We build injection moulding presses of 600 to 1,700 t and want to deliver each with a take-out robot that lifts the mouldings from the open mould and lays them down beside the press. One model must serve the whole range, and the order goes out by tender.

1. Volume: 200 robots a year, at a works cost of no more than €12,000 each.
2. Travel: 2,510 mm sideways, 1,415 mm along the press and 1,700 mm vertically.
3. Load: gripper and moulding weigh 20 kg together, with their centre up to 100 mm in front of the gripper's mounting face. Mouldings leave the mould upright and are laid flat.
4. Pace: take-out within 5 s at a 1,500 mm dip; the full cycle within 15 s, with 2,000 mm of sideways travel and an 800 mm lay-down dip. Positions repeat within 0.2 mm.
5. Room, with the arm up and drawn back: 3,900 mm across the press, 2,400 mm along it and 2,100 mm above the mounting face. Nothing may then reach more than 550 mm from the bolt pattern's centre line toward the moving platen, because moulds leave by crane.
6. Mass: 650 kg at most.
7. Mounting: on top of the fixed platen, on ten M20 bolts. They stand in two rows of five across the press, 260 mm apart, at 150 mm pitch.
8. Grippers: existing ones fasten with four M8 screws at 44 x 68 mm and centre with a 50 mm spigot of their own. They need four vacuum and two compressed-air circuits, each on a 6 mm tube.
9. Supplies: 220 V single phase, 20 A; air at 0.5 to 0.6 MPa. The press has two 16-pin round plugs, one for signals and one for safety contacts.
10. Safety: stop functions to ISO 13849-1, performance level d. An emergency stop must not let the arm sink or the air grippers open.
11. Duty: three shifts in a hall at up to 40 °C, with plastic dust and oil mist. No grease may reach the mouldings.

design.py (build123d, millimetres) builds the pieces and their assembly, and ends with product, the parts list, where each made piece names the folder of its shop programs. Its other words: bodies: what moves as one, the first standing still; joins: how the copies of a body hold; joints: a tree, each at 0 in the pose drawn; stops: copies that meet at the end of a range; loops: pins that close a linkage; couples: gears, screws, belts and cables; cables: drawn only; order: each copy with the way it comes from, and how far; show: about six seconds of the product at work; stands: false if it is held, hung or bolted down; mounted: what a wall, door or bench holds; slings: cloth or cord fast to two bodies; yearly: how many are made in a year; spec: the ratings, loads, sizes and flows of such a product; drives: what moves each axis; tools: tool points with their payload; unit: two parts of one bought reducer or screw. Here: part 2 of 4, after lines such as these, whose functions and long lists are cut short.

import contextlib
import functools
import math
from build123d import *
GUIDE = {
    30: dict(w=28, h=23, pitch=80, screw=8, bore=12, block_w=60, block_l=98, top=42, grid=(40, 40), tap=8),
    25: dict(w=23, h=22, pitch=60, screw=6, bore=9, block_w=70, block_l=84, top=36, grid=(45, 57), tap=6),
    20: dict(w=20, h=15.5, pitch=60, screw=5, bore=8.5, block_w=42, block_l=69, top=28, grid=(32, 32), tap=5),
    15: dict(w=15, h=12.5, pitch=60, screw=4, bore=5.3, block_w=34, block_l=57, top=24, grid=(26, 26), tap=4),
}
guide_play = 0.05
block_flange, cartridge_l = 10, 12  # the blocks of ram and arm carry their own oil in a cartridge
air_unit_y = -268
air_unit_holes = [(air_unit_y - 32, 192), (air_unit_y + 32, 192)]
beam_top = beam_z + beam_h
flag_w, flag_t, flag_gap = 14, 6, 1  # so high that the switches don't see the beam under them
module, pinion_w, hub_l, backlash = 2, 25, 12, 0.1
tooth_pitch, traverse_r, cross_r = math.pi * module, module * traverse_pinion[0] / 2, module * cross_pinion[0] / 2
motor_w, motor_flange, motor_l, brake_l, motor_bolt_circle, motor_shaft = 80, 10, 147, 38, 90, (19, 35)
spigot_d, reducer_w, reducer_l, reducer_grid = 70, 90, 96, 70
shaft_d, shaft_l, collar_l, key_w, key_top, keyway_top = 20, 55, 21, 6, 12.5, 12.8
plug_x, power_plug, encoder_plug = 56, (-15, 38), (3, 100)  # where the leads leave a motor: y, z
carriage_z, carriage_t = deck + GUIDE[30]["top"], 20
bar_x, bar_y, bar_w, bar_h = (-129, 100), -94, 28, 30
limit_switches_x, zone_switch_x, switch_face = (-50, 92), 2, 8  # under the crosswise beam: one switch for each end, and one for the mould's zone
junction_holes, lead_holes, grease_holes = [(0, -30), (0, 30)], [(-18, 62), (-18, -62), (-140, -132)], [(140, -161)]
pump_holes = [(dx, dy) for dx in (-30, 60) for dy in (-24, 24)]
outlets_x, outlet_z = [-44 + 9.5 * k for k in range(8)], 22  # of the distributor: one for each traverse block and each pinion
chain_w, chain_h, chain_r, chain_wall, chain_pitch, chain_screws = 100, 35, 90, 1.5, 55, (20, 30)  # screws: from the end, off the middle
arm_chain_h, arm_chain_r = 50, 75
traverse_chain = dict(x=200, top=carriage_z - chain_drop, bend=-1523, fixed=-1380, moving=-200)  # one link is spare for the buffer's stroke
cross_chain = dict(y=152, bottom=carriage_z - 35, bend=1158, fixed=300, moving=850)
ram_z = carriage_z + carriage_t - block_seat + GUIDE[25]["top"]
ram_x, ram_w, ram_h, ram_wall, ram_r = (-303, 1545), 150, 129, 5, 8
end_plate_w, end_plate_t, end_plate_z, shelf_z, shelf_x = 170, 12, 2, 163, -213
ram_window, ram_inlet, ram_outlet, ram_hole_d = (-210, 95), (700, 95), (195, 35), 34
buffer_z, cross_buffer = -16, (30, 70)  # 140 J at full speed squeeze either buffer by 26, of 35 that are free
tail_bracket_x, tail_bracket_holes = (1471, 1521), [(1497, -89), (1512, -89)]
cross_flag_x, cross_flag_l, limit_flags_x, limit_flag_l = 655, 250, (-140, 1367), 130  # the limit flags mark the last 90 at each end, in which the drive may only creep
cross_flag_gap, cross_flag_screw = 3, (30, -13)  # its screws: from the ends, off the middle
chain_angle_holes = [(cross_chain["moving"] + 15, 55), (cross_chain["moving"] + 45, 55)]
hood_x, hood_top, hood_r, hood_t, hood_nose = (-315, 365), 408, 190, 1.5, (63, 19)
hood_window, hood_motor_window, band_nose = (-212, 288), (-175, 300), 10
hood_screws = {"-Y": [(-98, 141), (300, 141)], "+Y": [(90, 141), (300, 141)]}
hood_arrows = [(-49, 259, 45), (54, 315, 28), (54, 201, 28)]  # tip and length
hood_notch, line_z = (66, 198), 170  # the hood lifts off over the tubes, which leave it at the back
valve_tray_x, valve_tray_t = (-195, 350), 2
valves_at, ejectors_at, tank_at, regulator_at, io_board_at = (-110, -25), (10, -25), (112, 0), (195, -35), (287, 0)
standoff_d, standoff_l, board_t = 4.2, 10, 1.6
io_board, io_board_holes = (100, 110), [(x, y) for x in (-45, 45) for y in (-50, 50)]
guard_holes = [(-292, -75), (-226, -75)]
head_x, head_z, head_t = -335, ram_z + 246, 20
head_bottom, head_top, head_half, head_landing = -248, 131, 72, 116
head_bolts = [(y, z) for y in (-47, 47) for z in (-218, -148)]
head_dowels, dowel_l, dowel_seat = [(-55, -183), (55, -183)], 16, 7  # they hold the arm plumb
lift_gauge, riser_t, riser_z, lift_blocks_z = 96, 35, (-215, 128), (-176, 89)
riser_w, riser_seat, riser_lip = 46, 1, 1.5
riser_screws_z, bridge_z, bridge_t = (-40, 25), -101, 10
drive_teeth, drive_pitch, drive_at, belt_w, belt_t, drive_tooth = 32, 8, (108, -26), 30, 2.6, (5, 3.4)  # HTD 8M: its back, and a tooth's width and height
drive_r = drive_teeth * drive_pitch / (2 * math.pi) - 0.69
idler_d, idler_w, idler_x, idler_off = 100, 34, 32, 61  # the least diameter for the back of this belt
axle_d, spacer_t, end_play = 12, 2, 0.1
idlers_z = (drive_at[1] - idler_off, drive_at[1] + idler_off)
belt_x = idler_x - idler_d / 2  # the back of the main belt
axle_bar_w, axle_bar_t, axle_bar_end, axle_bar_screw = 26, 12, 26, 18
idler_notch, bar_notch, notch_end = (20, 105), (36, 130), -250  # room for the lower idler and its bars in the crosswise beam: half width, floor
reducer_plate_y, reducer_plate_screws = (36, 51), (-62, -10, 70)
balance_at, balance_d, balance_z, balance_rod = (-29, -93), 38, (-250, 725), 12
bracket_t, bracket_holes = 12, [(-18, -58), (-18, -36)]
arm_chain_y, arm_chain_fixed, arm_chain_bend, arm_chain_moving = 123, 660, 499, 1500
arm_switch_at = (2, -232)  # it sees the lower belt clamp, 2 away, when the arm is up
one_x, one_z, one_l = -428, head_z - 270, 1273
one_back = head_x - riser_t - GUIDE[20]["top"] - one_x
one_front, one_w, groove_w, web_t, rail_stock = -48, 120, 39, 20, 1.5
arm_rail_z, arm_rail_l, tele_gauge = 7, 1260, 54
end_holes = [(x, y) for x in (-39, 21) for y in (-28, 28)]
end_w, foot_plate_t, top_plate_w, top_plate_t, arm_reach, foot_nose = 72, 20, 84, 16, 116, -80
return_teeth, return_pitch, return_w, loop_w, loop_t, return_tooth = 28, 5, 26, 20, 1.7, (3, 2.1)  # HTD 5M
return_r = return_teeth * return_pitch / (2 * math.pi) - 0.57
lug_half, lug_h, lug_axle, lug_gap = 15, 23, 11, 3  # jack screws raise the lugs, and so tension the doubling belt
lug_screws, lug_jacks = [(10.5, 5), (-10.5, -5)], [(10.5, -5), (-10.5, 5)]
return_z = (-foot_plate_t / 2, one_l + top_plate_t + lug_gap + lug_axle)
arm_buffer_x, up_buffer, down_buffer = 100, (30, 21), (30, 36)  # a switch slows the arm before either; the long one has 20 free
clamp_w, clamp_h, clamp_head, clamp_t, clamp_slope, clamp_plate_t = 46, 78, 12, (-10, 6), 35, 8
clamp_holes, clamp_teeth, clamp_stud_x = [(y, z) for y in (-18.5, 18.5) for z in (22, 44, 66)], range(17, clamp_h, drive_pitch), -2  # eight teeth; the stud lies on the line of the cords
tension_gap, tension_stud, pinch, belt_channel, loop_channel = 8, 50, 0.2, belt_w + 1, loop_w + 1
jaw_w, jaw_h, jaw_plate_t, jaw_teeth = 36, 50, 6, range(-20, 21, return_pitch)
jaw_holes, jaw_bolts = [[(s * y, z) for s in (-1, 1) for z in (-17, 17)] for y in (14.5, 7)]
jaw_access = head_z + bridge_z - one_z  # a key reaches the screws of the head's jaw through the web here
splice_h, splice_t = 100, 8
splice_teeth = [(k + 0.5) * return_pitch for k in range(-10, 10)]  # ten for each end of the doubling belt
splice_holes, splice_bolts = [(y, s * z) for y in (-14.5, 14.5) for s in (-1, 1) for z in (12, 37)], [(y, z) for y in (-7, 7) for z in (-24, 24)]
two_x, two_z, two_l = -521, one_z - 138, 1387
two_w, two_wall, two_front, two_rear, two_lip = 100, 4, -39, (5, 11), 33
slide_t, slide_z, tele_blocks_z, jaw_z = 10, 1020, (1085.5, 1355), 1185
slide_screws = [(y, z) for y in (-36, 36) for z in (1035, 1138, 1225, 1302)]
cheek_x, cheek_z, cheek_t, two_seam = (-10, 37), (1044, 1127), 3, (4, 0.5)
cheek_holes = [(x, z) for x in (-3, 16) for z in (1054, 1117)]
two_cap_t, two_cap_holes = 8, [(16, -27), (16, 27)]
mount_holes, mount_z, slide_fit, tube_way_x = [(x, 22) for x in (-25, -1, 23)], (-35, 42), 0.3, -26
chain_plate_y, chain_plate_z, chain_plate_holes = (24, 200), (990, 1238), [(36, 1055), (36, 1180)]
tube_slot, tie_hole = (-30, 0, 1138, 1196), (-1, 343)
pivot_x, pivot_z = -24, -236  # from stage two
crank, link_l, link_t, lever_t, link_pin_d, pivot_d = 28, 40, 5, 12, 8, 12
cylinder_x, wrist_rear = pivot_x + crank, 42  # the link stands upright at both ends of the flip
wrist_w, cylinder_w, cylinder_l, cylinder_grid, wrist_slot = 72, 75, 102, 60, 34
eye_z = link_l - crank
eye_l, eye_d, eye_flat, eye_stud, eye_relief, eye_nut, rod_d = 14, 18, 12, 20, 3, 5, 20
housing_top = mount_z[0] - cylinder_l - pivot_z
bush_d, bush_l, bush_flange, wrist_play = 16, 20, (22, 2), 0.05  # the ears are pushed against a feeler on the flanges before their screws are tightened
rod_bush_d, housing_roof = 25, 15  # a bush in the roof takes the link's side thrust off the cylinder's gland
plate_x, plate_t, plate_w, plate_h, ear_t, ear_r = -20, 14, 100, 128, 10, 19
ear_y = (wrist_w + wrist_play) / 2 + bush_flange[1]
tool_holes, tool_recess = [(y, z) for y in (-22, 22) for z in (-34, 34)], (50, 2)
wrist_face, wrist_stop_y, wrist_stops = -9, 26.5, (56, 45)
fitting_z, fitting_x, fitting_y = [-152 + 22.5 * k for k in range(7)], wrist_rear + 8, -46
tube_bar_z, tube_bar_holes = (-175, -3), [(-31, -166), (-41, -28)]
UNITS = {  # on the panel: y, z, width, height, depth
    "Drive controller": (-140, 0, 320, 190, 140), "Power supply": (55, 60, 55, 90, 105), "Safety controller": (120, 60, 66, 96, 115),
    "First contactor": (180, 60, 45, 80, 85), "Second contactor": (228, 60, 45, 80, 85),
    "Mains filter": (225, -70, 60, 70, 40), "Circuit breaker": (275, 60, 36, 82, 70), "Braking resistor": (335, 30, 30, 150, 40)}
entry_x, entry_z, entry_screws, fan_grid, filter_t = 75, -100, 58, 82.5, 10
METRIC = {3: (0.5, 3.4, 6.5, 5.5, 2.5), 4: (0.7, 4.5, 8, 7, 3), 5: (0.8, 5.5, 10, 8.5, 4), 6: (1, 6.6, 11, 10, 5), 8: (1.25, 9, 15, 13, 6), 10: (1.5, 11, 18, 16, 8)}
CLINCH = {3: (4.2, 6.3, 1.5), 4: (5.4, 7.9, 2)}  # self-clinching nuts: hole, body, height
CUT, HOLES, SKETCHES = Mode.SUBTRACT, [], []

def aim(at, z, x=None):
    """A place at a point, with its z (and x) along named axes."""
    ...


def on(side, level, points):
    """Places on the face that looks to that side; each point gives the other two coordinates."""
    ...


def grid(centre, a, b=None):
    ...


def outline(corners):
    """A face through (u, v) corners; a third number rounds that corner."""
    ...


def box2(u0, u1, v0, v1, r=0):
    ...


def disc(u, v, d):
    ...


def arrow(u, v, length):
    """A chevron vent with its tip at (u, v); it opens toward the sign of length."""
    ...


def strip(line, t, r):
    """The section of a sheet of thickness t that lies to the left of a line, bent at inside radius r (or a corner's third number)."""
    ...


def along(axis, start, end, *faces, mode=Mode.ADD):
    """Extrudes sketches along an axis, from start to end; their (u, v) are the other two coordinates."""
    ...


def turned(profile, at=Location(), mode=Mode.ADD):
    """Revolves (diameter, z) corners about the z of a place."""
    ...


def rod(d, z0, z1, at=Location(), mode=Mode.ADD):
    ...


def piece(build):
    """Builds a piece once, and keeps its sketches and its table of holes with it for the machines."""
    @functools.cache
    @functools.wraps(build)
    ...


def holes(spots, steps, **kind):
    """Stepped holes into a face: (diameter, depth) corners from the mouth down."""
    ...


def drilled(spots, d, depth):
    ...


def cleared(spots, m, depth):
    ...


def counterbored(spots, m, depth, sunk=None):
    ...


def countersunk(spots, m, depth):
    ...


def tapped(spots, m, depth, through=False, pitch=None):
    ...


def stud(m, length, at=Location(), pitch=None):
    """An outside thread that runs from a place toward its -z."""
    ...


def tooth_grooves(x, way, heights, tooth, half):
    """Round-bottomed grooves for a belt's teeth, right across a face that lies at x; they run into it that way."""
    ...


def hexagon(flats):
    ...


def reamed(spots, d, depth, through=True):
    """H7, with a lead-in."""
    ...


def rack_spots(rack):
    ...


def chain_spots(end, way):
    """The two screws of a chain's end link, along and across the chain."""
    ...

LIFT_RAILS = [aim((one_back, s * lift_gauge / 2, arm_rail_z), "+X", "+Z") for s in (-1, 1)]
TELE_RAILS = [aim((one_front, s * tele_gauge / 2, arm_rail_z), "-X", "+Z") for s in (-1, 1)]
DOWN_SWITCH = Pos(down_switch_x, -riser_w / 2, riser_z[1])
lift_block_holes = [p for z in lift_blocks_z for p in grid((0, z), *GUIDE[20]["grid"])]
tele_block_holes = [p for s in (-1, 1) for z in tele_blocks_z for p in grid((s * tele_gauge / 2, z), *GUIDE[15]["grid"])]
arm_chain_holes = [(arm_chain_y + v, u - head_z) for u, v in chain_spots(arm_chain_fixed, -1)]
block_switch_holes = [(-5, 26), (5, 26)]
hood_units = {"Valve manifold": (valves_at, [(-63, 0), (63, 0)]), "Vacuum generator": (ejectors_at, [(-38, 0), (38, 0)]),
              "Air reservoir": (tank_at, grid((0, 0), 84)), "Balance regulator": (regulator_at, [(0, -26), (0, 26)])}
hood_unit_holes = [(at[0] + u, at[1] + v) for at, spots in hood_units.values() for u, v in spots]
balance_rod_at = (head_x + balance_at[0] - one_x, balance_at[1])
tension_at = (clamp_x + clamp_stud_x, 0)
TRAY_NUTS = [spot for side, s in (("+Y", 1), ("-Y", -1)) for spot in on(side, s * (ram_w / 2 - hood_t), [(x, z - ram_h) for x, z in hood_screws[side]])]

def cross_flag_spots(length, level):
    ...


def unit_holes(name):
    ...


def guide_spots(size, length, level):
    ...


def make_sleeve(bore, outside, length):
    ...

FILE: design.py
@piece
def make_end_plate():
    head_up = head_z - ram_z
    with BuildPart() as plate:
        along("X", -end_plate_t, 0, box2(-end_plate_w / 2, end_plate_w / 2, end_plate_z, shelf_z - end_plate_t))
        for half, floor in (idler_notch, bar_notch):
            along("X", -end_plate_t, 0, box2(-half, half, floor, shelf_z, 3), mode=CUT)
        tapped(on("-X", -end_plate_t, [(y, z + head_up) for y, z in head_bolts]), 10, end_plate_t, through=True)
        reamed(on("-X", -end_plate_t, [(y, z + head_up) for y, z in head_dowels]), 8, dowel_seat, through=False)
    return plate.part


@piece
def make_shelf():
    with BuildPart() as shelf:
        along("Z", -end_plate_t, 0, box2(ram_x[0] - end_plate_t + 1, shelf_x, -end_plate_w / 2, end_plate_w / 2))
        along("Z", -end_plate_t, 0, box2(ram_x[0] - 30, notch_end, -bar_notch[0], bar_notch[0], 3), mode=CUT)
        tapped(on("+Z", 0, guard_holes), 4, end_plate_t, through=True)
    return shelf.part


@piece
def make_shelf_rib():
    height = shelf_z - end_plate_t - ram_h
    with BuildPart() as rib:
        along("Y", -4, 4, outline([(0, 0), (shelf_x - ram_x[0] - 20, 0), (shelf_x - ram_x[0] - 5, height), (0, height)]))
    return rib.part


@piece
def make_tail_bracket():
    with BuildPart() as bracket:
        along("Y", bar_y - 15, bar_y + 15, box2(*tail_bracket_x, buffer_z - 14, 0))
        counterbored(on("-Z", buffer_z - 14, tail_bracket_holes), 6, 14 - buffer_z)
        tapped(on("-X", tail_bracket_x[0], [(bar_y, buffer_z)]), 8, 14)
    return bracket.part


@piece
def make_angle_flag(length):
    face = cross_flag_gap - switch_face + 2
    with BuildPart() as flag:
        along("X", -length / 2, length / 2, strip([(face, -27), (face, 0), (-22, 0)], 2, 2))
        cleared(cross_flag_spots(length, -2), 4, 2)
    return flag.part


def make_cross_flag():
    return make_angle_flag(cross_flag_l)


def make_limit_flag():
    return make_angle_flag(limit_flag_l)


@piece
def make_chain_angle():
    t, x, top = 3, cross_chain["moving"], cross_chain["bottom"] + 2 * chain_r - ram_z
    with BuildPart() as angle:
        along("X", x, x + 60, strip([(cross_chain["y"] + chain_w / 2, top), (ram_w / 2, top), (ram_w / 2, 42)], t, t))
        cleared(on("+Y", ram_w / 2 + t, chain_angle_holes), 5, t)
        cleared(on("+Z", top, [(u, cross_chain["y"] + v) for u, v in chain_spots(x, 1)]), 5, t)
    return angle.part


@piece
def make_valve_tray():
    t, half = valve_tray_t, ram_w / 2 - hood_t
    with BuildPart() as tray:
        along("X", *valve_tray_x, strip([(-half, 22), (-half, 0), (half, 0), (half, 22)], t, t))
        drilled(on("+Z", t, [ram_outlet]), ram_hole_d + 8, t)
        cleared(on("+Z", t, hood_unit_holes), 5, t)
        drilled(on("+Z", t, [(io_board_at[0] + u, io_board_at[1] + v) for u, v in io_board_holes]), standoff_d, t)
        drilled(TRAY_NUTS, CLINCH[4][0], t)
    return tray.part


def hood_line(r=0, short=0):
    """The hood's crown, from its foot at the rear to the head, or so much short of it."""
    nose = (hood_x[0] + short, hood_top - hood_nose[1] * (1 - short / hood_nose[0]))
    return [(hood_x[1], ram_h), (hood_x[1], hood_top, hood_r - r), (hood_x[0] + hood_nose[0], hood_top, 4 - r), nose]


@piece
def make_hood_side(far):
    x, z = hood_motor_window if far else hood_window
    with BuildPart() as side:
        foot = [(x, hood_notch[1], 4), (*hood_notch, 4), (hood_notch[0], ram_h)] if far else [(x, ram_h)]
        along("Y", 0, hood_t, outline([*hood_line(), (hood_x[0], z), (x, z, 2), *foot]))
        if not far:
            along("Y", 0, hood_t, *[arrow(*a) for a in hood_arrows], mode=CUT)
        cleared(on("-Y", 0, hood_screws["+Y" if far else "-Y"]), 4, hood_t)
    return side.part


def make_hood_front():
    return make_hood_side(False)


def make_hood_back():
    return make_hood_side(True)


@piece
def make_hood_band():
    with BuildPart() as band:
        along("Y", hood_t - ram_w / 2, ram_w / 2 - hood_t, strip(hood_line(hood_t, band_nose), hood_t, 2))  # it leaves room for the top plate of the arm
    return band.part


@piece
def make_pulley_guard():
    with BuildPart() as guard:
        along("X", -310, -215, strip([(-85, 0), (-60, 0), (-60, 116)], 2, 2))
        cleared(on("+Z", 2, guard_holes), 4, 2)
    return guard.part


# ======== arm head
head_buffer_z = ram_z + buffer_z - head_z
riser_holes = [(s * lift_gauge / 2, z) for s in (-1, 1) for z in riser_screws_z]
bridge_holes = [(s * lift_gauge / 2, bridge_z) for s in (-1, 1)]
reducer_plate_holes = [(sum(reducer_plate_y) / 2, z) for z in reducer_plate_screws]
arm_switch_holes = [(arm_switch_at[0] + v, arm_switch_at[1] + u) for u, v in block_switch_holes]
idler_window, riser_face = idler_w / 2 + spacer_t + end_play, -riser_t - riser_lip
axle_bar_z = [z + s * axle_bar_screw for z in idlers_z for s in (-1, 1)]
axle_bar_holes = [(s * (idler_window + axle_bar_t / 2), z) for s in (-1, 1) for z in axle_bar_z]


@piece
def make_head_plate():
    t, low, lug, datum = head_t, head_bottom, arm_chain_fixed - head_z, (lift_gauge - riser_w) / 2
    with BuildPart() as plate:
        along("X", 0, t, outline([
            (-head_half, head_top, 5), (-head_half, -100, 20), (-85, -115, 20), (-85, low + 12, 9), (bar_y - 14, low + 2, 5), (bar_y - 14, head_buffer_z - 14, 5),
            (bar_y + 14, head_buffer_z - 14, 5), (bar_y + 14, low, 9), (arm_chain_y + 48, low, 5), (arm_chain_y + 48, lug, 5), (head_half, lug + 30, 20), (head_half, head_top, 5),
            (datum + 2, head_top, 3), (datum + 2, head_landing, 5), (-datum - 2, head_landing, 5), (-datum - 2, head_top, 3)]))
        along("X", 0, t, box2(-idler_window, idler_window, idlers_z[0] - idler_d / 2 - 3, idlers_z[1] + idler_d / 2 + 3, 5), mode=CUT)
        # each riser is pushed against the inner wall of its seat
        along("X", 0, riser_seat, *[box2(s * datum, s * (datum + riser_w + 3), riser_z[0] - 10, head_top + 12, 9) for s in (-1, 1)], mode=CUT)
        counterbored(on("-X", 0, head_bolts), 10, t, 12)
        counterbored(on("-X", riser_seat, reducer_plate_holes), 8, t - riser_seat)
        reamed(on("+X", t, head_dowels), 8, dowel_l - dowel_seat + 1, through=False)
        tapped(on("-X", riser_seat, riser_holes + bridge_holes), 8, t - riser_seat, through=True)
        tapped(on("-X", 0, [(bar_y, head_buffer_z)]), 8, t, through=True)
        tapped(on("+X", t, axle_bar_holes), 6, 12)
        tapped(on("-X", 0, arm_switch_holes), 3, 9)
        cleared(on("-X", 0, arm_chain_holes), 5, t)
    return plate.part


@piece
def make_axle_bar():
    with BuildPart() as bar:
        along("Z", idlers_z[0] - axle_bar_end, idlers_z[1] + axle_bar_end, box2(head_t, head_t + axle_bar_w, -axle_bar_t / 2, axle_bar_t / 2))
        reamed(on("-Y", -axle_bar_t / 2, [(idler_x, z) for z in idlers_z]), axle_d, axle_bar_t)
        cleared(on("+X", head_t + axle_bar_w, [(0, z) for z in axle_bar_z]), 6, axle_bar_w)
    return bar.part


@piece
def make_riser():
    half, reach, height = GUIDE[20]["block_w"] / 2, GUIDE[20]["block_l"] / 2 + 11, riser_seat - riser_face
    with BuildPart() as riser:
        along("Z", *riser_z, box2(riser_face, riser_seat, -riser_w / 2, riser_w / 2))
        # each block is pushed against the near lip of its seat
        along("X", riser_face, -riser_t, box2(-half, half + 0.3, riser_z[0] - 12, lift_blocks_z[0] + reach, 9), box2(-half, half + 0.3, lift_blocks_z[1] - reach, riser_z[1] + 12, 9), mode=CUT)
        along("X", riser_face, -riser_t, box2(-riser_w, riser_w, bridge_z - jaw_h / 2 - 0.1, bridge_z + jaw_h / 2 + 0.1), mode=CUT)  # the bridge is keyed in here
        counterbored(on("+X", riser_seat, lift_block_holes), 5, riser_t + riser_seat, 7)
        counterbored(on("-X", riser_face, [(0, z) for z in riser_screws_z]), 8, height)
        cleared(on("-X", -riser_t, [(0, bridge_z)]), 8, riser_t + riser_seat)
        for side, z in zip(("-Z", "+Z"), riser_z):
            tapped(on(side, z, [(x, y + lift_gauge / 2) for x, y in bracket_holes]), 6, 10)
        tapped([DOWN_SWITCH * spot for spot in on("+Z", 0, block_switch_holes)], 3, 9)
    return riser.part


@piece
def make_cylinder_bracket():
    x, y = balance_at
    with BuildPart() as bracket:
        along("Z", 0, bracket_t, outline([(-2, -27, 4), (-riser_t + 1, -27, 4), (-riser_t + 1, -56, 7), (x - 27, y + 19, 10), (x - 27, y - 19, 10), (x - 12, y - 27, 7),
                                          (x - 12, y - 42, 3), (x + 12, y - 42, 3), (x + 12, y - 27, 7), (-2, y - 19, 10)]))
        holes(on("+Z", bracket_t, [balance_at]), [(balance_d + 1, 0), (balance_d, 0.5), (balance_d, bracket_t)], bore=balance_d, depth=bracket_t, through=True)
        along("Z", 0, bracket_t, box2(x - 1.5, x + 1.5, y - 50, y), mode=CUT)
        cleared(on("+Z", bracket_t, bracket_holes), 6, bracket_t)
        cleared(on("-X", x - 12, [(y - 35, bracket_t / 2)]), 5, 10.5)
        tapped(on("+X", x + 12, [(y - 35, bracket_t / 2)]), 5, 10.5, through=True)
    return bracket.part


@piece
def make_reducer_plate():
    (y0, y1), (x, z), low = reducer_plate_y, drive_at, shelf_z + ram_z - head_z + 1
    with BuildPart() as plate:
        along("Y", y0, y1, outline([(head_t, low), (x + 56, low, 4), (x + 56, z + 55, 10), (head_t + 30, 85, 10), (head_t, 85)]))
        holes(on("+Y", y1, [drive_at]), [(spigot_d + 1, 0), (spigot_d, 0.5), (spigot_d, y1 - y0)], bore=spigot_d, depth=y1 - y0, through=True)
        counterbored(on("-Y", y0, grid(drive_at, reducer_grid)), 6, y1 - y0)
        tapped(on("-X", head_t, reducer_plate_holes), 8, 18)
    return plate.part


BEARINGS = {6001: (28, 8, 17.1), 6201: (32, 10, 18.4)}  # outside, width, outside of the inner ring
pulley_bearing, idler_bearing = 6001, 6201


def wheel_bore(width, bearing):
    """Two seats for ball bearings with a shoulder between them."""
    half, (d, w, _) = width / 2, BEARINGS[bearing]
    near = [(d + 0.6, -half), (d - 0.02, 0.3 - half), (d - 0.02, w - half), (d - 4, w - half)]
    return near + [(across, -z) for across, z in near[::-1]]


@piece
def make_idler():
    half = idler_w / 2
    with BuildPart() as idler:
        turned(wheel_bore(idler_w, idler_bearing) + [(idler_d - 1, half), (idler_d, half - 0.5), (idler_d, 0.5 - half), (idler_d - 1, -half)])
    return idler.part


CLIPS = {6: (6, 12, 0.7), 9: (9, 18.5, 1.1)}  # DIN 6799: groove, outside, thickness


def pin_shape(d, grip, head_d, head_t, groove):
    """A headed pin, 0.02 under its bore, with the groove for its clip just past its grip; the last size is the length under its head."""
    slot = CLIPS[groove][2] + 0.05
    return d - 0.02, grip, head_d, head_t, groove, round(slot, 2), grip + slot + 2


@piece
def make_pin(*sizes):
    shank, grip, head_d, head_t, groove, slot, length = pin_shape(*sizes)
    end = -length
    with BuildPart() as pin:
        turned([(0, head_t), (head_d - 1, head_t), (head_d, head_t - 0.5), (head_d, 0), (shank, 0), (shank, -grip), (groove, -grip), (groove, -grip - slot),
                (shank, -grip - slot), (shank, end + 0.5), (shank - 1, end), (0, end)])
    return pin.part


pin_play = 0.2
PINS = {"Idler axle": (axle_d, 2 * (idler_window + axle_bar_t) + pin_play, 18, 3, 9), "Pulley axle": (axle_d, end_w + pin_play, 18, 3, 9),
        "Pivot pin": (pivot_d, 2 * (ear_y + ear_t) + pin_play, 24, 3, 9), "Link pin": (link_pin_d, lever_t + 2 * link_t + 3 * pin_play, 12, 2, 6)}


def make_idler_axle():
    return make_pin(*PINS["Idler axle"])


def make_pulley_axle():
    return make_pin(*PINS["Pulley axle"])


def make_pivot_pin():
    return make_pin(*PINS["Pivot pin"])


def make_link_pin():
    return make_pin(*PINS["Link pin"])


def make_idler_sleeve():
    return make_sleeve(axle_d + 0.2, 16, idler_w - 2 * BEARINGS[idler_bearing][1])


def make_pulley_sleeve():
    return make_sleeve(axle_d + 0.2, 16, return_w - 2 * BEARINGS[pulley_bearing][1])


def make_bearing_spacer():
    return make_sleeve(axle_d + 0.2, 16, spacer_t)


@piece
def make_belt_bridge():
    with BuildPart() as bridge:
        along("X", -bridge_t, 0, box2(-62, 62, -jaw_h / 2, jaw_h / 2, 4))
        counterbored(on("-X", -bridge_t, [(y, 0) for y, _ in bridge_holes]), 8, bridge_t, 6)
        counterbored(on("+X", 0, jaw_bolts), 5, bridge_t)
    return bridge.part


head_jaw_l = head_x - riser_t - bridge_t - one_x - return_r
stage_jaw_l = GUIDE[15]["top"] - one_front - return_r


def jaw_block(height, length, bolts):
    """A jaw reaches into a groove of stage one, and pinches the doubling belt in its channel"""
    along("X", -height, 0, box2(-jaw_w / 2, jaw_w / 2, -length / 2, length / 2))
    along("X", pinch - loop_t, 0, box2(-loop_channel / 2, loop_channel / 2, -length / 2 - 9, length / 2 + 9), mode=CUT)
    tapped(on("-X", -height, bolts), 5, 10)


@piece
def make_head_jaw():
    with BuildPart() as jaw:
        jaw_block(head_jaw_l, jaw_h, jaw_bolts)
        tapped(on("+X", 0, jaw_holes), 4, 12)
    return jaw.part


@piece
def make_stage_jaw():
    with BuildPart() as jaw:
        jaw_block(stage_jaw_l, splice_h, splice_bolts)
        cleared(on("+X", 0, splice_holes), 4, stage_jaw_l)
    return jaw.part


@piece
def make_splice_plate():
    with BuildPart() as plate:
        along("X", 0, splice_t, box2(-jaw_w / 2, jaw_w / 2, -splice_h / 2, splice_h / 2))
        tooth_grooves(0, 1, splice_teeth, return_tooth, jaw_w / 2)
        tapped(on("+X", splice_t, splice_holes), 4, splice_t, through=True)
    return plate.part


@piece
def make_jaw_plate():
    with BuildPart() as plate:
        along("X", 0, jaw_plate_t, box2(-jaw_w / 2, jaw_w / 2, -jaw_h / 2, jaw_h / 2))
        tooth_grooves(0, 1, jaw_teeth, return_tooth, jaw_w / 2)
        cleared(on("+X", jaw_plate_t, jaw_holes), 4, jaw_plate_t)
    return plate.part


# ======== stage one
def one_section():
    """The extrusion: a groove for each run of the doubling belt, thick walls under the rails, and four bosses for the end screws."""
    half, g, w, front, back = one_w / 2, groove_w / 2, web_t / 2, one_front - rail_stock, one_back + rail_stock
    side = [(-w, g, 2), (front, g, 0.5), (front, half, 9), (back, half, 2), (back, g, 0.5), (w, g, 2)]
    room = [(one_front + 7, 35, 2), (one_front + 16, 35, 3), (one_front + 16, g + 4, 2), (one_back - 16, g + 4, 2), (one_back - 16, 35, 3), (one_back - 7, 35, 2),
            (one_back - 7, half - 4, 2), (one_front + 7, half - 4, 4)]
    mirrored = lambda corners: [(x, -y, r) for x, y, r in corners[::-1]]
    return side + mirrored(side), [room, mirrored(room), [(x, y, 2) for x, y in ((4 - w, -g + 1), (w - 4, -g + 1), (w - 4, g - 1), (4 - w, g - 1))]]


pulley_notch = 18


@piece
def make_stage_one():
    skin, rooms = one_section()
    inner, outer = (lift_gauge - GUIDE[20]["w"]) / 2, (tele_gauge + GUIDE[15]["w"]) / 2
    with BuildPart() as stage:
        along("Z", 0, one_l, outline(skin))
        along("Z", 0, one_l, *map(outline, rooms), mode=CUT)
        # the milled seats of the rails, each with a shoulder
        along("X", one_front - rail_stock, one_front, box2(-outer, outer, -10, one_l + 10), mode=CUT)
        along("X", one_back, one_back + rail_stock, *[box2(s * inner, s * (one_w / 2 + 2), -10, one_l + 10) for s in (-1, 1)], mode=CUT)
        along("X", -web_t, web_t, box2(-15, 15, -20, pulley_notch, 9), mode=CUT)  # room for the lower pulley
        tapped([rail * s for rail in LIFT_RAILS for s in guide_spots(20, arm_rail_l, 0)], GUIDE[20]["screw"], 7, through=True)
        tapped([rail * s for rail in TELE_RAILS for s in guide_spots(15, arm_rail_l, 0)], GUIDE[15]["screw"], 10)
        tapped(on("-Z", 0, end_holes) + on("+Z", one_l, end_holes), 6, 18)
        drilled(on("+X", web_t / 2 + 1, [(y, jaw_access + z) for y, z in jaw_holes]), 7.5, web_t + 2)
    return stage.part


pulley_window = return_w / 2 + spacer_t + end_play


@piece
def make_foot_plate():
    t, half, (x, y) = foot_plate_t, end_w / 2, balance_rod_at
    with BuildPart() as plate:
        # should a belt let go, the nose catches the slide plate while its blocks are still on their rails
        along("Z", -t, 0, outline([(foot_nose, -half, 4), (34, -half, 9), (x - 17, y - 17, 14), (x + 17, y - 17, 14), (88, -half, 10), (88, -18, 7), (arm_reach, -18, 10),
                                   (arm_reach, 18, 10), (88, 18, 7), (88, 56, 4), (56, 56, 8), (36, half, 9), (foot_nose, half, 4)]))
        along("Z", -t, 0, box2(-33, 33, -pulley_window, pulley_window, 7), mode=CUT)
        counterbored(on("-Z", -t, end_holes), 6, t)
        cleared(on("+Z", 0, [tension_at]), 8, t)
        cleared(on("+Z", 0, [balance_rod_at]), 10, t)
        tapped(on("+Z", 0, [(arm_buffer_x, 0)]), 8, t, through=True)
        reamed(on("-Y", -half, [(0, return_z[0])]), axle_d, end_w)
    return plate.part


lug_y = pulley_window + (end_w / 2 - pulley_window) / 2
lug_holes = [(x, s * lug_y + y) for s in (-1, 1) for x, y in lug_screws]


@piece
def make_top_plate():
    t, half = top_plate_t, top_plate_w / 2
    side = [(one_front + 1, half, 4), (42, half, 10), (54, clamp_w / 2, 8), (arm_reach, clamp_w / 2, 10)]  # its arm passes between the risers
    with BuildPart() as plate:
        along("Z", 0, t, outline([(x, -y, r) for x, y, r in side] + side[::-1]))
        along("Z", 0, t, box2(-33, 33, -pulley_window, pulley_window, 7), mode=CUT)
        cleared(on("+Z", t, end_holes), 6, t)
        cleared(on("+Z", t, [tension_at]), 8, t)
        tapped(on("+Z", t, lug_holes), 4, t, through=True)
        tapped(on("+Z", t, [(arm_buffer_x, 0)]), 8, t, through=True)
    return plate.part


lug_depth = end_w / 2 - pulley_window


@piece
def make_pulley_lug():
    with BuildPart() as lug:
        along("Y", -lug_depth / 2, lug_depth / 2, box2(-lug_half, lug_half, 0, lug_h, 1))
        reamed(on("-Y", -lug_depth / 2, [(0, lug_axle)]), axle_d, lug_depth)
        cleared(on("+Z", lug_h, lug_screws), 4, lug_h)
        cleared(on("+Z", lug_h, lug_jacks), 4, lug_h - 10)
        tapped(on("-Z", 0, lug_jacks), 4, 10, through=True)
    return lug.part


clamp_land = pinch - belt_t


def clamp_length(x):
    """Its tip is sawn aslant, to clear the upper idler."""
    return clamp_h - (x - clamp_land) * math.tan(math.radians(clamp_slope))


@piece
def make_belt_clamp():
    near, far = clamp_t
    with BuildPart() as clamp:
        along("Y", -clamp_w / 2, clamp_w / 2, outline([(near, 0), (far, 0), (far, clamp_length(far)), (clamp_land, clamp_h), (clamp_land, clamp_head), (near, clamp_head)]))
        along("X", clamp_land, 0, box2(-belt_channel / 2, belt_channel / 2, clamp_head, clamp_h + 10, 4), mode=CUT)
        tapped(on("-Z", 0, [(clamp_stud_x, 0)]), 8, clamp_head)
        tapped(on("+X", far, clamp_holes), 4, far - clamp_land, through=True)
    return clamp.part


@piece
def make_clamp_plate():
    back = clamp_land - clamp_plate_t
    with BuildPart() as plate:
        along("X", back, clamp_land, box2(-clamp_w / 2, clamp_w / 2, clamp_head + 0.5, clamp_h))
        tooth_grooves(clamp_land, -1, clamp_teeth, drive_tooth, clamp_w / 2)
        cleared(on("-X", back, clamp_holes), 4, clamp_plate_t)
    return plate.part


# ======== stage two and wrist
two_room = two_w / 2 - two_wall


def two_section():
    """The extrusion: a box for the tubes, and two lips that cover the ball blocks."""
    half = two_w / 2
    skin = [(two_front, -half, 3), (two_lip, -half, 1), (two_lip, -two_room, 1), (two_rear[1], -two_room, 0.5), (two_rear[1], two_room, 0.5), (two_lip, two_room, 1), (two_lip, half, 1), (two_front, half, 3)]
    return skin, [[(x, y, 1) for x, y in ((two_front + two_wall, -two_room), (two_rear[0], -two_room), (two_rear[0], two_room), (two_front + two_wall, two_room))]]


@piece
def make_stage_two():
    (skin, rooms), seam = two_section(), sum(cheek_z) / 2
    with BuildPart() as stage:
        along("Z", 0, two_l, outline(skin))
        along("Z", 0, two_l, *map(outline, rooms), mode=CUT)
        along("X", two_rear[0] - 1, two_rear[1] + 1, box2(-two_room, two_room, -20, mount_z[1] + 10, 7), mode=CUT)  # room for the wrist mount
        along("Y", two_room - 1, two_w / 2, box2(*tube_slot, 7), mode=CUT)  # the tubes enter here
        along("Y", -two_w / 2, two_seam[1] - two_w / 2, box2(two_front - 4, cheek_x[0] + 4, seam - two_seam[0] / 2, seam + two_seam[0] / 2, 1.8), mode=CUT)
        cleared(on("+X", two_rear[1], slide_screws), 6, two_rear[1] - two_rear[0])
        drilled(on("-X", two_front, slide_screws), METRIC[6][2], two_wall)  # those screws go in here
        for side, s in (("+Y", 1), ("-Y", -1)):
            countersunk(on(side, s * two_w / 2, mount_holes), 5, two_wall)
            cleared(on(side, s * two_w / 2, cheek_holes[2:]), 5, two_wall)
            tapped(on(side, s * two_w / 2, cheek_holes[:2]), 4, two_wall, through=True)
        tapped(on("-X", two_front, chain_plate_holes), 4, two_wall, through=True)
        drilled(on("-Y", -two_w / 2, [tie_hole]), 10, two_wall)
    return stage.part


slide_x = (two_rear[1], two_rear[1] + slide_t)


@piece
def make_slide_plate():
    half = two_room - slide_fit
    with BuildPart() as plate:
        along("X", *slide_x, outline([(-half + 1, slide_z), (half - 1, slide_z), (half, slide_z + 1), (half, two_l), (-half, two_l), (-half, slide_z + 1)]))
        along("X", *slide_x, box2(-24, 24, jaw_z + splice_h / 2 + 10, tele_blocks_z[1] - 40, 10), mode=CUT)
        counterbored(on("-X", slide_x[0], tele_block_holes), 4, slide_t)
        counterbored(on("-X", slide_x[0], [(y, jaw_z + z) for y, z in splice_bolts]), 5, slide_t)
        drilled(on("-X", slide_x[0], [(y, jaw_z + z) for y, z in splice_holes]), METRIC[4][2], slide_t)
        tapped(on("-X", slide_x[0], slide_screws), 6, slide_t, through=True)
        tapped(on("+Y", half, cheek_holes[2:]) + on("-Y", -half, cheek_holes[2:]) + on("+Z", two_l, two_cap_holes), 5, 12)
    return plate.part


@piece
def make_cheek_plate():
    with BuildPart() as plate:
        along("Y", 0, cheek_t, box2(*cheek_x, *cheek_z, 2))
        cleared(on("-Y", 0, cheek_holes[:2]), 4, cheek_t)
        cleared(on("-Y", 0, cheek_holes[2:]), 5, cheek_t)
    return plate.part


@piece
def make_stage_cap():
    with BuildPart() as cap:
        along("Z", 0, two_cap_t, box2(two_front, two_lip - 2, -two_w / 2, two_w / 2, 3))
        along("Z", -8, 0, box2(two_front + two_wall + slide_fit, two_rear[0] - slide_fit, slide_fit - two_room, two_room - slide_fit, 4))  # spigot
        counterbored(on("+Z", two_cap_t, two_cap_holes), 5, two_cap_t, 4)
    return cap.part


moving_chain_holes = [(arm_chain_y + v, u - two_z) for u, v in chain_spots(arm_chain_moving, -1)]


@piece
def make_chain_plate():
    with BuildPart() as plate:
        along("Z", *chain_plate_z, strip([(two_front + 55, chain_plate_y[1]), (two_front - 2, chain_plate_y[1]), (two_front - 2, chain_plate_y[0])], 2, 2))
        cleared(on("-X", two_front - 2, chain_plate_holes), 4, 2)
        cleared(on("-X", two_front - 2, moving_chain_holes), 5, 2)
    return plate.part


mount_x, mount_half, mount_seat = (two_front + two_wall + 1, two_lip), two_room - slide_fit, 15
cylinder_holes = grid((cylinder_x, 0), cylinder_grid)


@piece
def make_wrist_mount():
    wide, sunk = METRIC[6][2], mount_z[1] - mount_z[0] - mount_seat
    with BuildPart() as mount:
        along("Z", mount_z[0], 0, box2(two_front, wrist_rear, -two_w / 2, two_w / 2, 3))  # the countersunk screws draw this shoulder against the end of the stage
        along("Z", 0, mount_z[1], box2(*mount_x, -mount_half, mount_half))
        along("X", tube_way_x, wrist_rear, box2(-18, 18, mount_z[0] + 13, mount_z[1] + 20, 9), mode=CUT)  # way for the tubes
        holes(on("+Z", mount_z[1], cylinder_holes), [(wide, 0), (wide, sunk)], d=wide, depth=sunk, through=False, flat=True)
        cleared(on("-Z", mount_z[0], cylinder_holes), 6, mount_seat)
        tapped(on("+Y", mount_half, mount_holes) + on("-Y", -mount_half, mount_holes), 5, 9)
        tapped(on("+X", wrist_rear, tube_bar_holes[1:]), 4, 11)
    return mount.part


nose_r = 18


@piece
def make_wrist_housing():
    half, rear, top = wrist_w / 2, wrist_rear - pivot_x, housing_top
    with BuildPart() as housing:
        along("Y", -half, half, outline([(wrist_face, top), (wrist_face, 30, 11), (-nose_r, 21, 11), (-nose_r, -nose_r, nose_r), (21, -nose_r, 11), (30, wrist_face, 11), (rear, wrist_face, 3), (rear, top)]))
        along("X", -nose_r, rear, box2(-wrist_slot / 2, wrist_slot / 2, -42, top - housing_roof, 11), mode=CUT)
        reamed(on("-Y", -half, [(0, 0)]), bush_d, wrist_w)
        drilled(on("+Y", half, [(crank, eye_z)]), 14, half - wrist_slot / 2)  # the upper link pin goes in here
        reamed(on("+Z", top, [(crank, 0)]), rod_bush_d, 26)
        tapped(on("+Z", top, grid((crank, 0), cylinder_grid)), 6, 16)
        tapped(on("-X", wrist_face, [(-wrist_stop_y, wrist_stops[0])]) + on("-Z", wrist_face, [(wrist_stops[1], -wrist_stop_y)]), 6, 14)
        tapped(on("+X", rear, [(y, z - pivot_z) for y, z in tube_bar_holes[:1]]), 4, 11)
    return housing.part


hinge_screws = [(y, z) for y in (-ear_y - ear_t / 2, 0, ear_y + ear_t / 2) for z in (-11, 11)]


@piece
def make_tool_plate():
    face = plate_x - plate_t
    with BuildPart() as plate:
        along("X", face, plate_x, box2(-plate_w / 2, plate_w / 2, -plate_h / 2, plate_h / 2, 4))
        along("X", face, face + tool_recess[1], disc(0, 0, tool_recess[0]), mode=CUT)  # centres the tool
        counterbored(on("-X", face, hinge_screws), 5, plate_t, 8)
        tapped(on("-X", face, tool_holes), 8, plate_t, through=True)
    return plate.part


@piece
def make_hinge_ear():
    with BuildPart() as ear:
        along("Y", 0, ear_t, outline([(plate_x, -ear_r), (ear_r, -ear_r, 12), (ear_r, ear_r, 12), (plate_x, ear_r)]))
        reamed(on("-Y", 0, [(0, 0)]), pivot_d, ear_t)
        tapped(on("-X", plate_x, [(ear_t / 2, z) for _, z in hinge_screws[:2]]), 5, 11)
    return ear.part


@piece
def make_flip_lever():
    with BuildPart() as lever:
        along("Y", -lever_t / 2, lever_t / 2, outline([(plate_x, 17), (6, 17, 12), (crank + 13, -crank - 2, 8), (crank + 2, -crank - 12, 8), (plate_x, -ear_r)]))
        reamed(on("-Y", -lever_t / 2, [(0, 0)]), pivot_d, lever_t)
        reamed(on("-Y", -lever_t / 2, [(crank, -crank)]), link_pin_d, lever_t)
        tapped(on("-X", plate_x, hinge_screws[2:4]), 5, 11)
    return lever.part


@piece
def make_link():
    with BuildPart() as link:
        along("Z", -link_t / 2, link_t / 2, box2(-8, link_l + 8, -8, 8, 8))
        reamed(on("+Z", link_t / 2, [(0, 0), (link_l, 0)]), link_pin_d, link_t)
    return link.part

@piece
def make_rod_eye():
    r, top = eye_d / 2, eye_l + eye_stud
    with BuildPart() as eye:
        turned([(0, -r), (eye_d, -r), (eye_d, eye_l), (8, eye_l), (8, eye_l + eye_relief), (10, eye_l + eye_relief), (10, top - 1), (8, top), (0, top)])  # M10, with its relief
        along("X", -r, r, box2(lever_t / 2, r, -r, eye_flat), box2(-r, -lever_t / 2, -r, eye_flat), mode=CUT)
        reamed(on("-Y", -lever_t / 2, [(0, 0)]), link_pin_d, lever_t)
    return eye.part


tube_bar_y = (fitting_y, -26)


@piece
def make_tube_bar():
    x0, x1 = wrist_rear, wrist_rear + 16
    with BuildPart() as bar:
        along("Z", *tube_bar_z, box2(x0, x1, *tube_bar_y))
        tapped(on("-Y", fitting_y, [(fitting_x, z) for z in fitting_z]), 10, tube_bar_y[1] - fitting_y, through=True, pitch=1)
        cleared(on("+X", x1, tube_bar_holes), 4, 16)
    return bar.part


# ======== bought: guides
def rail_section(size, play=0):
    w, h = GUIDE[size]["w"] / 2, GUIDE[size]["h"]
    waist = 0.76 * w
    side = [(w + play, -play), (w + play, 0.3 * h + play), (waist + play, 0.42 * h + play), (waist + play, 0.62 * h - play), (w + play, 0.74 * h - play), (w + play, h - 1 + play), (w - 1 + play, h + play)]
    return outline(side + [(-y, z) for y, z in side[::-1]])


@piece
def make_rail(size, length):
    g = GUIDE[size]
    with BuildPart() as rail:
        along("X", 0, length, rail_section(size))
        counterbored(guide_spots(size, length, g["h"]), g["screw"], g["h"], g["bore"])
    return rail.part


@piece
def make_block(size):
    g = GUIDE[size]
    half, low, steel, flanged = g["block_w"] / 2, round(0.17 * g["top"]), round(0.35 * g["block_l"]), g["grid"][1] > g["grid"][0]
    body = g["w"] if flanged else half
    with BuildPart() as block:
        along("X", -steel, steel, box2(-body, body, low, g["top"]), box2(-half, half, g["top"] - block_flange, g["top"]))
        along("X", -g["block_l"] / 2, g["block_l"] / 2, box2(1 - body, body - 1, low, g["top"] - 1, 2))  # ball returns and wipers
        if size <= 25:
            along("X", g["block_l"] / 2, g["block_l"] / 2 + cartridge_l, box2(2 - body, body - 2, low, g["top"] - 2, 2))
        along("X", -g["block_l"], g["block_l"], rail_section(size, guide_play), mode=CUT)
        spots = on("+Z", g["top"], grid((0, 0), *g["grid"]))
        cleared(spots, g["tap"], block_flange) if flanged else tapped(spots, g["tap"], 1.5 * g["tap"])
    return block.part


# ======== bought: drives
@piece
def make_rack(size, teeth, screw, hole_y):  # sold in lengths that butt in a tooth gap, drawn as one
    flank, length, root = math.tan(math.radians(20)), teeth * tooth_pitch, 1.25 * module
    gap = [(-tooth_pitch / 4 - module * flank, module), (-tooth_pitch / 4 + root * flank, -root), (tooth_pitch / 4 - root * flank, -root), (tooth_pitch / 4 + module * flank, module)]
    edge = [(k * tooth_pitch + u, v) for k in range(teeth + 1) for u, v in gap][2:-2]
    with BuildPart() as rack:
        along("Z", 0, size, outline([(0, module - size), (0, -root), *edge, (length, -root), (length, module - size)]))
        counterbored(rack_spots(dict(size=size, teeth=teeth, hole_y=hole_y)), screw, size)
    return rack.part


motor_grid = motor_bolt_circle / math.sqrt(2)


def key(z0, z1, top):
    along("Z", z0, z1, box2(0, top, -key_w / 2, key_w / 2))


@piece
def make_motor(length):
    half, rear = motor_w / 2, length - 22
    with BuildPart() as motor:
        along("Z", motor_flange, rear, box2(-half, half, -half, half, 3))
        along("Z", rear, length, box2(2 - half, half - 2, 2 - half, half - 2, 6))  # encoder cover
        along("Z", motor_flange, length, *[box2(x - 7 - 5 * (x < 0), x + 7 + 5 * (x > 0), y - 7 - 5 * (y < 0), y + 7 + 5 * (y > 0), 7) for x, y in grid((0, 0), motor_grid)], mode=CUT)
        along("Z", 0, motor_flange, box2(-half, half, -half, half, 4))
        rod(spigot_d - 0.03, -3, 0)
        along("X", half - 2, plug_x, *[box2(y - 9, y + 9, z - 11, z + 11, 2) for y, z in (power_plug, encoder_plug)])
        turned([(0, -3), (motor_shaft[0] + 0.1, -3), (motor_shaft[0] + 0.1, 24.9), (45, 24.9), (45, 95.1), (12.1, 95.1), (12.1, 121), (0, 121)], mode=CUT)
        cleared(on("+Z", motor_flange, grid((0, 0), motor_grid)), 5, motor_flange)
    return motor.part


@piece
def make_rotor():
    d, length = motor_shaft
    with BuildPart() as rotor:
        turned([(0, -length), (d - 1, -length), (d, 0.5 - length), (d, 25), (44, 25), (44, 95), (12, 95), (12, 120), (0, 120)])
        key(3 - length, -7, d / 2 + 2.5)
    return rotor.part


@piece
def make_reducer():
    half, adaptor = reducer_w / 2, reducer_l - 14
    with BuildPart() as reducer:
        along("Z", 0, 24, box2(-half, half, -half, half, 6))
        turned([(0, -5), (spigot_d - 1, -5), (spigot_d - 0.03, -4.5), (spigot_d - 0.03, 1), (86, 1), (86, 52), (64, 54), (64, adaptor), (0, adaptor)])
        along("Z", adaptor, reducer_l, box2(-motor_w / 2, motor_w / 2, -motor_w / 2, motor_w / 2, 4))
        turned([(0, -5), (30.1, -5), (30.1, 19.9), (61, 19.9), (61, 40.1), (12.1, 40.1), (12.1, 54.9), (36.1, 54.9), (36.1, 90.1), (30, 90.1), (30, reducer_l - 3.5),
                (spigot_d, reducer_l - 3.5), (spigot_d, reducer_l), (0, reducer_l)], mode=CUT)
        tapped(on("-Z", 0, grid((0, 0), reducer_grid)), 6, 14)
        tapped(on("+Z", reducer_l, grid((0, 0), motor_grid)), 5, 14, through=True)
    return reducer.part


@piece
def make_reducer_output():
    d = shaft_d - 0.02
    with BuildPart() as shaft:
        turned([(0, -shaft_l), (d - 1, -shaft_l), (d, 0.5 - shaft_l), (d, -collar_l), (30, -collar_l), (30, 20), (60, 20), (60, 40), (12.2, 40), (12.2, 24.5), (0, 24.5)])
        key(3 - shaft_l, -collar_l - 1, key_top)
    return shaft.part


@piece
def make_reducer_input():
    d, floor = motor_shaft[0], reducer_l - motor_shaft[1] - 1
    with BuildPart() as hub:
        turned([(0, 25), (12, 25), (12, 55), (36, 55), (36, 90), (d + 1, 90), (d, 89.5), (d, floor), (0, floor)])
        along("Z", floor, 90, box2(0, d / 2 + 2.8, -key_w / 2, key_w / 2), mode=CUT)
    return hub.part


def toothed(teeth, radius, groove):
    """An HTD pulley's section: round grooves in its tip circle."""
    centres = [(radius - 0.15 * groove) * Vector(math.cos(2 * math.pi * k / teeth), math.sin(2 * math.pi * k / teeth)) for k in range(teeth)]
    return disc(0, 0, 2 * radius).cut(*[disc(c.X, c.Y, groove) for c in centres])


drive_hub_l = 11


@piece
def make_drive_pulley():
    top, bottom = -drive_hub_l - 2, -drive_hub_l - 2 - idler_w
    with BuildPart() as pulley:
        along("Z", bottom, top, toothed(drive_teeth, drive_r, 5.2))
        turned([(0, 0), (50, 0), (50, -drive_hub_l), (88, -drive_hub_l), (88, top), (0, top)])
        rod(88, bottom - 2, bottom)
        rod(shaft_d, bottom - 2, 0, mode=CUT)
        along("Z", bottom - 2, 0, box2(0, keyway_top, -key_w / 2, key_w / 2), mode=CUT)
        tapped(on("+X", 25, [(0, -drive_hub_l / 2)]), 5, 25 - key_top, through=True)
    return pulley.part


@piece
def make_return_pulley():
    half = return_w / 2
    with BuildPart() as pulley:
        along("Z", 2 - half, half - 2, toothed(return_teeth, return_r, 3.2))
        for z in (-half, half - 2):
            rod(50, z, z + 2)
        turned([(0, -half), *wheel_bore(return_w, pulley_bearing), (0, half)], mode=CUT)
    return pulley.part


@piece
def make_main_belt():  # round the drive pulley in an omega; its teeth are left off
    low, high = one_z + tension_gap + clamp_head + 3 - head_z, one_z + one_l - clamp_head - 3 - head_z
    (x, z), r, bend = drive_at, drive_r + belt_t, idler_d / 2
    wrap = math.pi / 2 + math.asin((bend + r) / math.hypot(x - idler_x, idler_off)) - math.atan2(idler_off, x - idler_x)  # round an idler
    out, back = bend * math.tan(wrap / 2), r * math.tan(wrap / 2)
    line = [(belt_x, low), (belt_x, idlers_z[0] + out, bend), (x + r, z - back, drive_r), (x + r, z + back, drive_r), (belt_x, idlers_z[1] - out, bend), (belt_x, high)]
    with BuildPart() as belt:
        along("Y", -belt_w / 2, belt_w / 2, strip(line, belt_t, 0))
    return belt.part


@piece
def make_doubling_belt():  # an open length whose ends meet in the stage jaw; the joint and its teeth are left off
    with BuildPart() as belt:
        for r, mode in ((return_r + loop_t, Mode.ADD), (return_r, CUT)):
            along("Y", -loop_w / 2, loop_w / 2, box2(-r, r, return_z[0] - r, return_z[1] + r, r), mode=mode)
    return belt.part


@piece
def make_outer_ring(bearing):  # with the balls and seals
    outside, width, inner = BEARINGS[bearing]
    with BuildPart() as ring:
        turned([(inner + 0.6, 0), (outside - 0.6, 0), (outside, 0.3), (outside, width - 0.3), (outside - 0.6, width), (inner + 0.6, width)])
    return ring.part


def make_inner_ring(bearing):
    _, width, inner = BEARINGS[bearing]
    return make_sleeve(axle_d, inner, width)


@piece
def make_bush():
    bore, outside, (flange, t) = pivot_d + 0.02, bush_d + 0.04, bush_flange
    with BuildPart() as bush:
        turned([(bore, t - bush_l), (outside - 0.6, t - bush_l), (outside, t - bush_l + 0.3), (outside, 0), (flange, 0), (flange, t), (bore, t)])
    return bush.part


@piece
def make_rod_bush():  # ISO 2795
    bore, outside = rod_d + 0.04, rod_bush_d + 0.04
    with BuildPart() as bush:
        turned([(bore, -housing_roof), (outside - 0.6, -housing_roof), (outside, 0.3 - housing_roof), (outside, 0), (bore + 1, 0), (bore, -0.5)])
    return bush.part


@piece
def make_buffer(d, length):
    with BuildPart() as buffer:
        turned([(0, 0), (d, 0), (d, length - 2), (d - 4, length), (0, length)])
        stud(8, 12)
    return buffer.part


# ======== bought: cable chains
end_link, link_pin = 40, 9
CHAINS = {  # height, bend radius, lengths of the fixed and the moving run, width of a cross bar
    "Traverse chain": (chain_h, chain_r, traverse_chain["fixed"] - traverse_chain["bend"], traverse_chain["moving"] - traverse_chain["bend"], 22),
    "Cross chain": (chain_h, chain_r, cross_chain["bend"] - cross_chain["fixed"], cross_chain["bend"] - cross_chain["moving"], 22),
    "Arm chain": (arm_chain_h, arm_chain_r, arm_chain_fixed - arm_chain_bend, arm_chain_moving - arm_chain_bend, 48)}


@piece
def make_chain(height, radius, fixed, moving, bar):
    """Two runs along x from the middle of the bend, the fixed one at -y: side plates and cross bars."""
    t, half, outer, inner, ends = chain_wall, chain_w / 2, radius + height / 2, radius - height / 2, ((-1, fixed - end_link), (1, moving - end_link))
    bent = lambda r0, r1: strip([(ends[1][1], r1), (-r1, r1, r0), (-r1, -r1, r0), (ends[0][1], -r1)], r1 - r0, 0)
    runs = [Pos(x, s * radius) for s, length in ends for x in range(length - 8, 0, -chain_pitch)]
    count = round(math.pi * outer / chain_pitch)
    turn = [Rot(0, 0, (k + 0.5) * 180 / count) * Pos(0, radius) for k in range(count)]
    with BuildPart() as chain:
        for r, share in ((outer - t, 1), (inner, inner / outer)):
            bars = [at * box2(-bar, 0, r - radius, r - radius + t) if at.position.Y > 0 else at * box2(-bar, 0, radius - r - t, radius - r) for at in runs if at.position.X >= bar]
            along("Z", -half, half, *bars, *[at * box2(-share * bar / 2, share * bar / 2, -height, height) & bent(r, r + t) for at in turn])
        for z in (-half, half - t):
            along("Z", z, z + t, bent(inner, outer).cut(*[at * disc(0, 0, link_pin) for at in runs + turn]))
    return chain.part


@piece
def make_chain_end(height):
    """An end link: its pins snap into the chain's side plates, and its two nuts lie at -y."""
    half, up, inside = chain_w / 2, height / 2, chain_w / 2 - chain_wall
    with BuildPart() as link:
        along("X", -end_link, 0, box2(-up, up, -half, half).cut(box2(3 - up, up - 3, 1.5 - inside, inside - 1.5)))
        for z0, z1, pin_z in ((-inside, 1.5 - inside, -half), (inside - 1.5, inside, inside)):
            along("Z", z0, z1, box2(-end_link - 15, -end_link, -8, 8))
            rod(link_pin, pin_z, pin_z + chain_wall, Pos(-end_link - 8, 0))
        spots = on("-Y", -up, chain_spots(0, -1))
        for spot in spots:
            rod(10, -10, 0, spot)
        tapped(spots, 5, 10, through=True)
    return link.part


# ======== bought: air
balance_bore, balance_stroke, balance_piston = 32, 900, 12
BALANCE_PORT = aim((balance_d / 2 - 2, 0, balance_z[0] + 44), "+X", "+Z")
balance_foot = one_z - head_z  # the top of the foot plate


@piece
def make_balance_cylinder():
    z0, z1 = balance_z
    roof = z1 - 10
    floor = roof - balance_stroke - balance_piston
    with BuildPart() as cylinder:
        turned([(balance_rod + 0.1, z0), (balance_d - 2, z0), (balance_d, z0 + 1), (balance_d, z1 - 2), (balance_d - 4, z1), (0, z1), (0, roof), (balance_bore, roof),
                (balance_bore, floor), (balance_rod + 0.1, floor)])
        rod(18, 0, 3, BALANCE_PORT, CUT)
        tapped([BALANCE_PORT], 10, 6, through=True, pitch=1)
        drilled(on("+X", balance_d / 2, [(0, roof - 4)]), 6, balance_d / 2 - 10)  # vent above the piston
    return cylinder.part


@piece
def make_balance_rod():
    piston, shoulder = balance_z[1] - 35, balance_foot + 10
    with BuildPart() as shaft:
        turned([(0, shoulder), (balance_rod, shoulder), (balance_rod, piston - balance_piston), (balance_bore - 0.1, piston - balance_piston), (balance_bore - 0.1, piston), (0, piston)])
        stud(10, 40, Pos(0, 0, shoulder), 1.25)
    return shaft.part


wrist_bore, wrist_stroke, wrist_reserve, piston_z = 63, 2 * crank, 2, 20  # the stop bolts end the flip, 2 before each end of the stroke
ports, reeds, cylinder_seams = [(14, 82), (14, 20)], [(0, 26), (0, 26 + wrist_stroke)], (10, cylinder_l - 11)


@piece
def make_wrist_cylinder():
    half, floor, roof = cylinder_w / 2, piston_z - wrist_reserve, piston_z + 12 + wrist_stroke + wrist_reserve
    with BuildPart() as cylinder:
        along("Z", 0, cylinder_l, box2(-half, half, -half, half, 5))
        for z in cylinder_seams:  # of its end covers
            along("Z", z, z + 1, box2(-half, half, -half, half).cut(box2(1 - half, half - 1, 1 - half, half - 1, 4)), mode=CUT)
        along("Z", 0, cylinder_l, *[box2(x - 2, x + 2, -half, 3 - half) for x in (-12, 12)], *[box2(-half, 3 - half, y - 2, y + 2) for y in (-12, 12)], mode=CUT)  # sensor slots
        turned([(0, 0), (rod_d + 0.1, 0), (rod_d + 0.1, floor), (wrist_bore, floor), (wrist_bore, roof), (0, roof)], mode=CUT)
        cleared(on("+Z", cylinder_l, grid((0, 0), cylinder_grid)), 6, cylinder_l)
        tapped(on("+X", half, ports), 10, 6, through=True, pitch=1)
        tapped(on("+Y", half, reeds), 3, 5, through=True)
    return cylinder.part


@piece
def make_wrist_rod():
    end = eye_z + eye_l + eye_relief + eye_nut - housing_top
    with BuildPart() as shaft:
        turned([(0, end), (rod_d, end), (rod_d, piston_z), (wrist_bore - 0.1, piston_z), (wrist_bore - 0.1, piston_z + 12), (0, piston_z + 12)])
        tapped(on("-Z", end, [(0, 0)]), 10, 16)
    return shaft.part


@piece
def make_fitting(thread, needle):
    """A swivel elbow for a 6 mm tube, which leaves toward +x; a flow control has a needle on top."""
    outlet = aim((0, 0, 14), "+X")
    with BuildPart() as fitting:
        along("Z", 0, 5, hexagon(14))
        turned([(0, 5), (14, 5), (14, 19), (11, 22), (0, 22)])
        turned([(0, 0), (13, 0), (13, 17), (9, 17), (9, 18.5), (13, 18.5), (13, 20), (0, 20)], outlet)
        stud(10, thread, pitch=1)
        if needle:
            turned([(0, 22), (4, 22), (4, 26), (9, 26), (9, 30), (0, 30)])
        rod(6.1, 0, 20, outlet, CUT)
        rod(6.1, -thread, 14, mode=CUT)
    return fitting.part


@piece
def make_filter_regulator():
    at = Pos(28, 0, 0)
    with BuildPart() as unit:
        along("X", 0, 2, box2(-42, 42, -10, 10, 2))
        along("X", 0, 48, box2(-20, 20, -38, -4, 3))
        turned([(0, -96), (8, -96), (8, -84), (24, -82), (36, -72), (36, -38), (30, -38), (30, 20), (26, 24), (0, 24)], at)
        rod(36, 48, 60, aim((0, 0, -21), "+X"))  # gauge
        along("X", 10, 46, box2(20, 56, -38, -8, 3))  # the shut-off valve at its inlet, and its knob
        rod(26, 46, 64, aim((0, 38, -23), "+X"))
        cleared(on("+X", 2, [(y - air_unit_y, 0) for y, _ in air_unit_holes]), 6, 2)
    return unit.part


unit_base = 5


@piece
def make_hood_unit(name):
    spots = hood_units[name][1]
    with BuildPart() as unit:
        xs, ys = zip(*spots)
        along("Z", 0, unit_base, box2(min(xs) - 7 - 13 * (min(xs) == 0), max(xs) + 7 + 13 * (min(xs) == 0), min(ys) - 6 - 24 * (min(ys) == 0), max(ys) + 6 + 24 * (min(ys) == 0), 3))
        if name == "Air reservoir":
            turned([(0, unit_base), (90, unit_base), (90, 180), (70, 200), (0, 200)])
        elif name == "Balance regulator":
            along("Z", unit_base, 50, box2(-20, 20, -20, 20, 4))
            rod(30, 50, 90)
        else:
            reach = max(xs) - 8
            along("Z", unit_base, 24, box2(-reach, reach, -30, 30))
            along("Z", 24, 70, *[box2(x, x + 13, -28, 28, 1) for x in range(1 - reach, reach - 13, 15)])
        cleared(on("+Z", unit_base, spots), 5, unit_base)
    return unit.part


distributor_h = 43


@piece
def make_distributor():
    with BuildPart() as block:
        along("Z", 0, distributor_h, box2(-56, 72, -34, 34, 4))
        for spot in on("+Y", 34, [(x, outlet_z) for x in outlets_x]):
            rod(8, 0, 6, spot)
        cleared(on("+Z", distributor_h, pump_holes), 5, distributor_h)
    return block.part


@piece
def make_grease_pump():
    with BuildPart() as pump:
        along("Z", 0, 52, box2(-60, 128, -46, 46, 6))
        turned([(0, 52), (96, 52), (96, 166), (90, 169), (0, 169)], Pos(-10, 0, 0))  # cartridge
        along("Z", 52, 130, box2(30, 120, -42, 42, 10))  # motor
        along("Z", 50, 122, box2(110, 150, -34, 34, 6))  # timer
        tapped(on("-Z", 0, pump_holes), 5, 14)
    return pump.part


# ======== bought: switches and electrics
barrel_below = carriage_z - beam_top - flag_t - flag_gap


@piece
def make_barrel_switch():
    with BuildPart() as switch:
        stud(12, barrel_below + 19, Pos(0, 0, 19), 1)
        turned([(0, 19), (10, 19), (6, 22), (0, 22)])
    return switch.part


@piece
def make_block_switch():  # one kind senses toward -y, the other through its top
    with BuildPart() as switch:
        along("Z", 0, 10, box2(-9, 9, 0, 32, 1))
        counterbored(on("+Z", 10, block_switch_holes), 3, 10)
    return switch.part


@piece
def make_reed_switch():
    with BuildPart() as switch:
        along("Z", 0, 5, box2(-4, 4, -5, 17, 1))
        cleared(on("+Z", 5, [(0, 0)]), 3, 5)
    return switch.part


@piece
def make_junction_box():
    with BuildPart() as box:
        along("Z", 0, 3, box2(-15, 15, -36, 36, 3))
        along("Z", 3, 30, box2(-15, 15, -24, 24, 3))
        cleared(on("+Z", 3, junction_holes), 4, 3)
    return box.part


@piece
def make_panel_unit(name):
    y, z, w, h, d = UNITS[name]
    with BuildPart() as unit:
        along("X", 0, 2, box2(-12, 12, -h / 2 - 13, h / 2 + 13, 3))
        along("X", 0, d, box2(-w / 2, w / 2, -h / 2, h / 2, 2))
        along("X", d - 6, d, *[box2(u, u + 4, 20 - h / 2, h / 2 - 20) for u in range(10 - w // 2, w // 2 - 10, 12)], mode=CUT)  # vents
        cleared(on("+X", 2, [(u - y, v - z) for u, v in unit_holes(name)]), 4, 2)
    return unit.part


@piece
def make_fan():  # 92 mm frame
    with BuildPart() as fan:
        along("Z", -25, 0, box2(-46, 46, -46, 46, 5))
        along("Z", -25, 0, disc(0, 0, 88).cut(disc(0, 0, 38), box2(-2, 2, -44, 44), box2(-44, 44, -2, 2)), mode=CUT)
        tapped(on("+Z", 0, grid((0, 0), fan_grid)), 4, 12)
    return fan.part
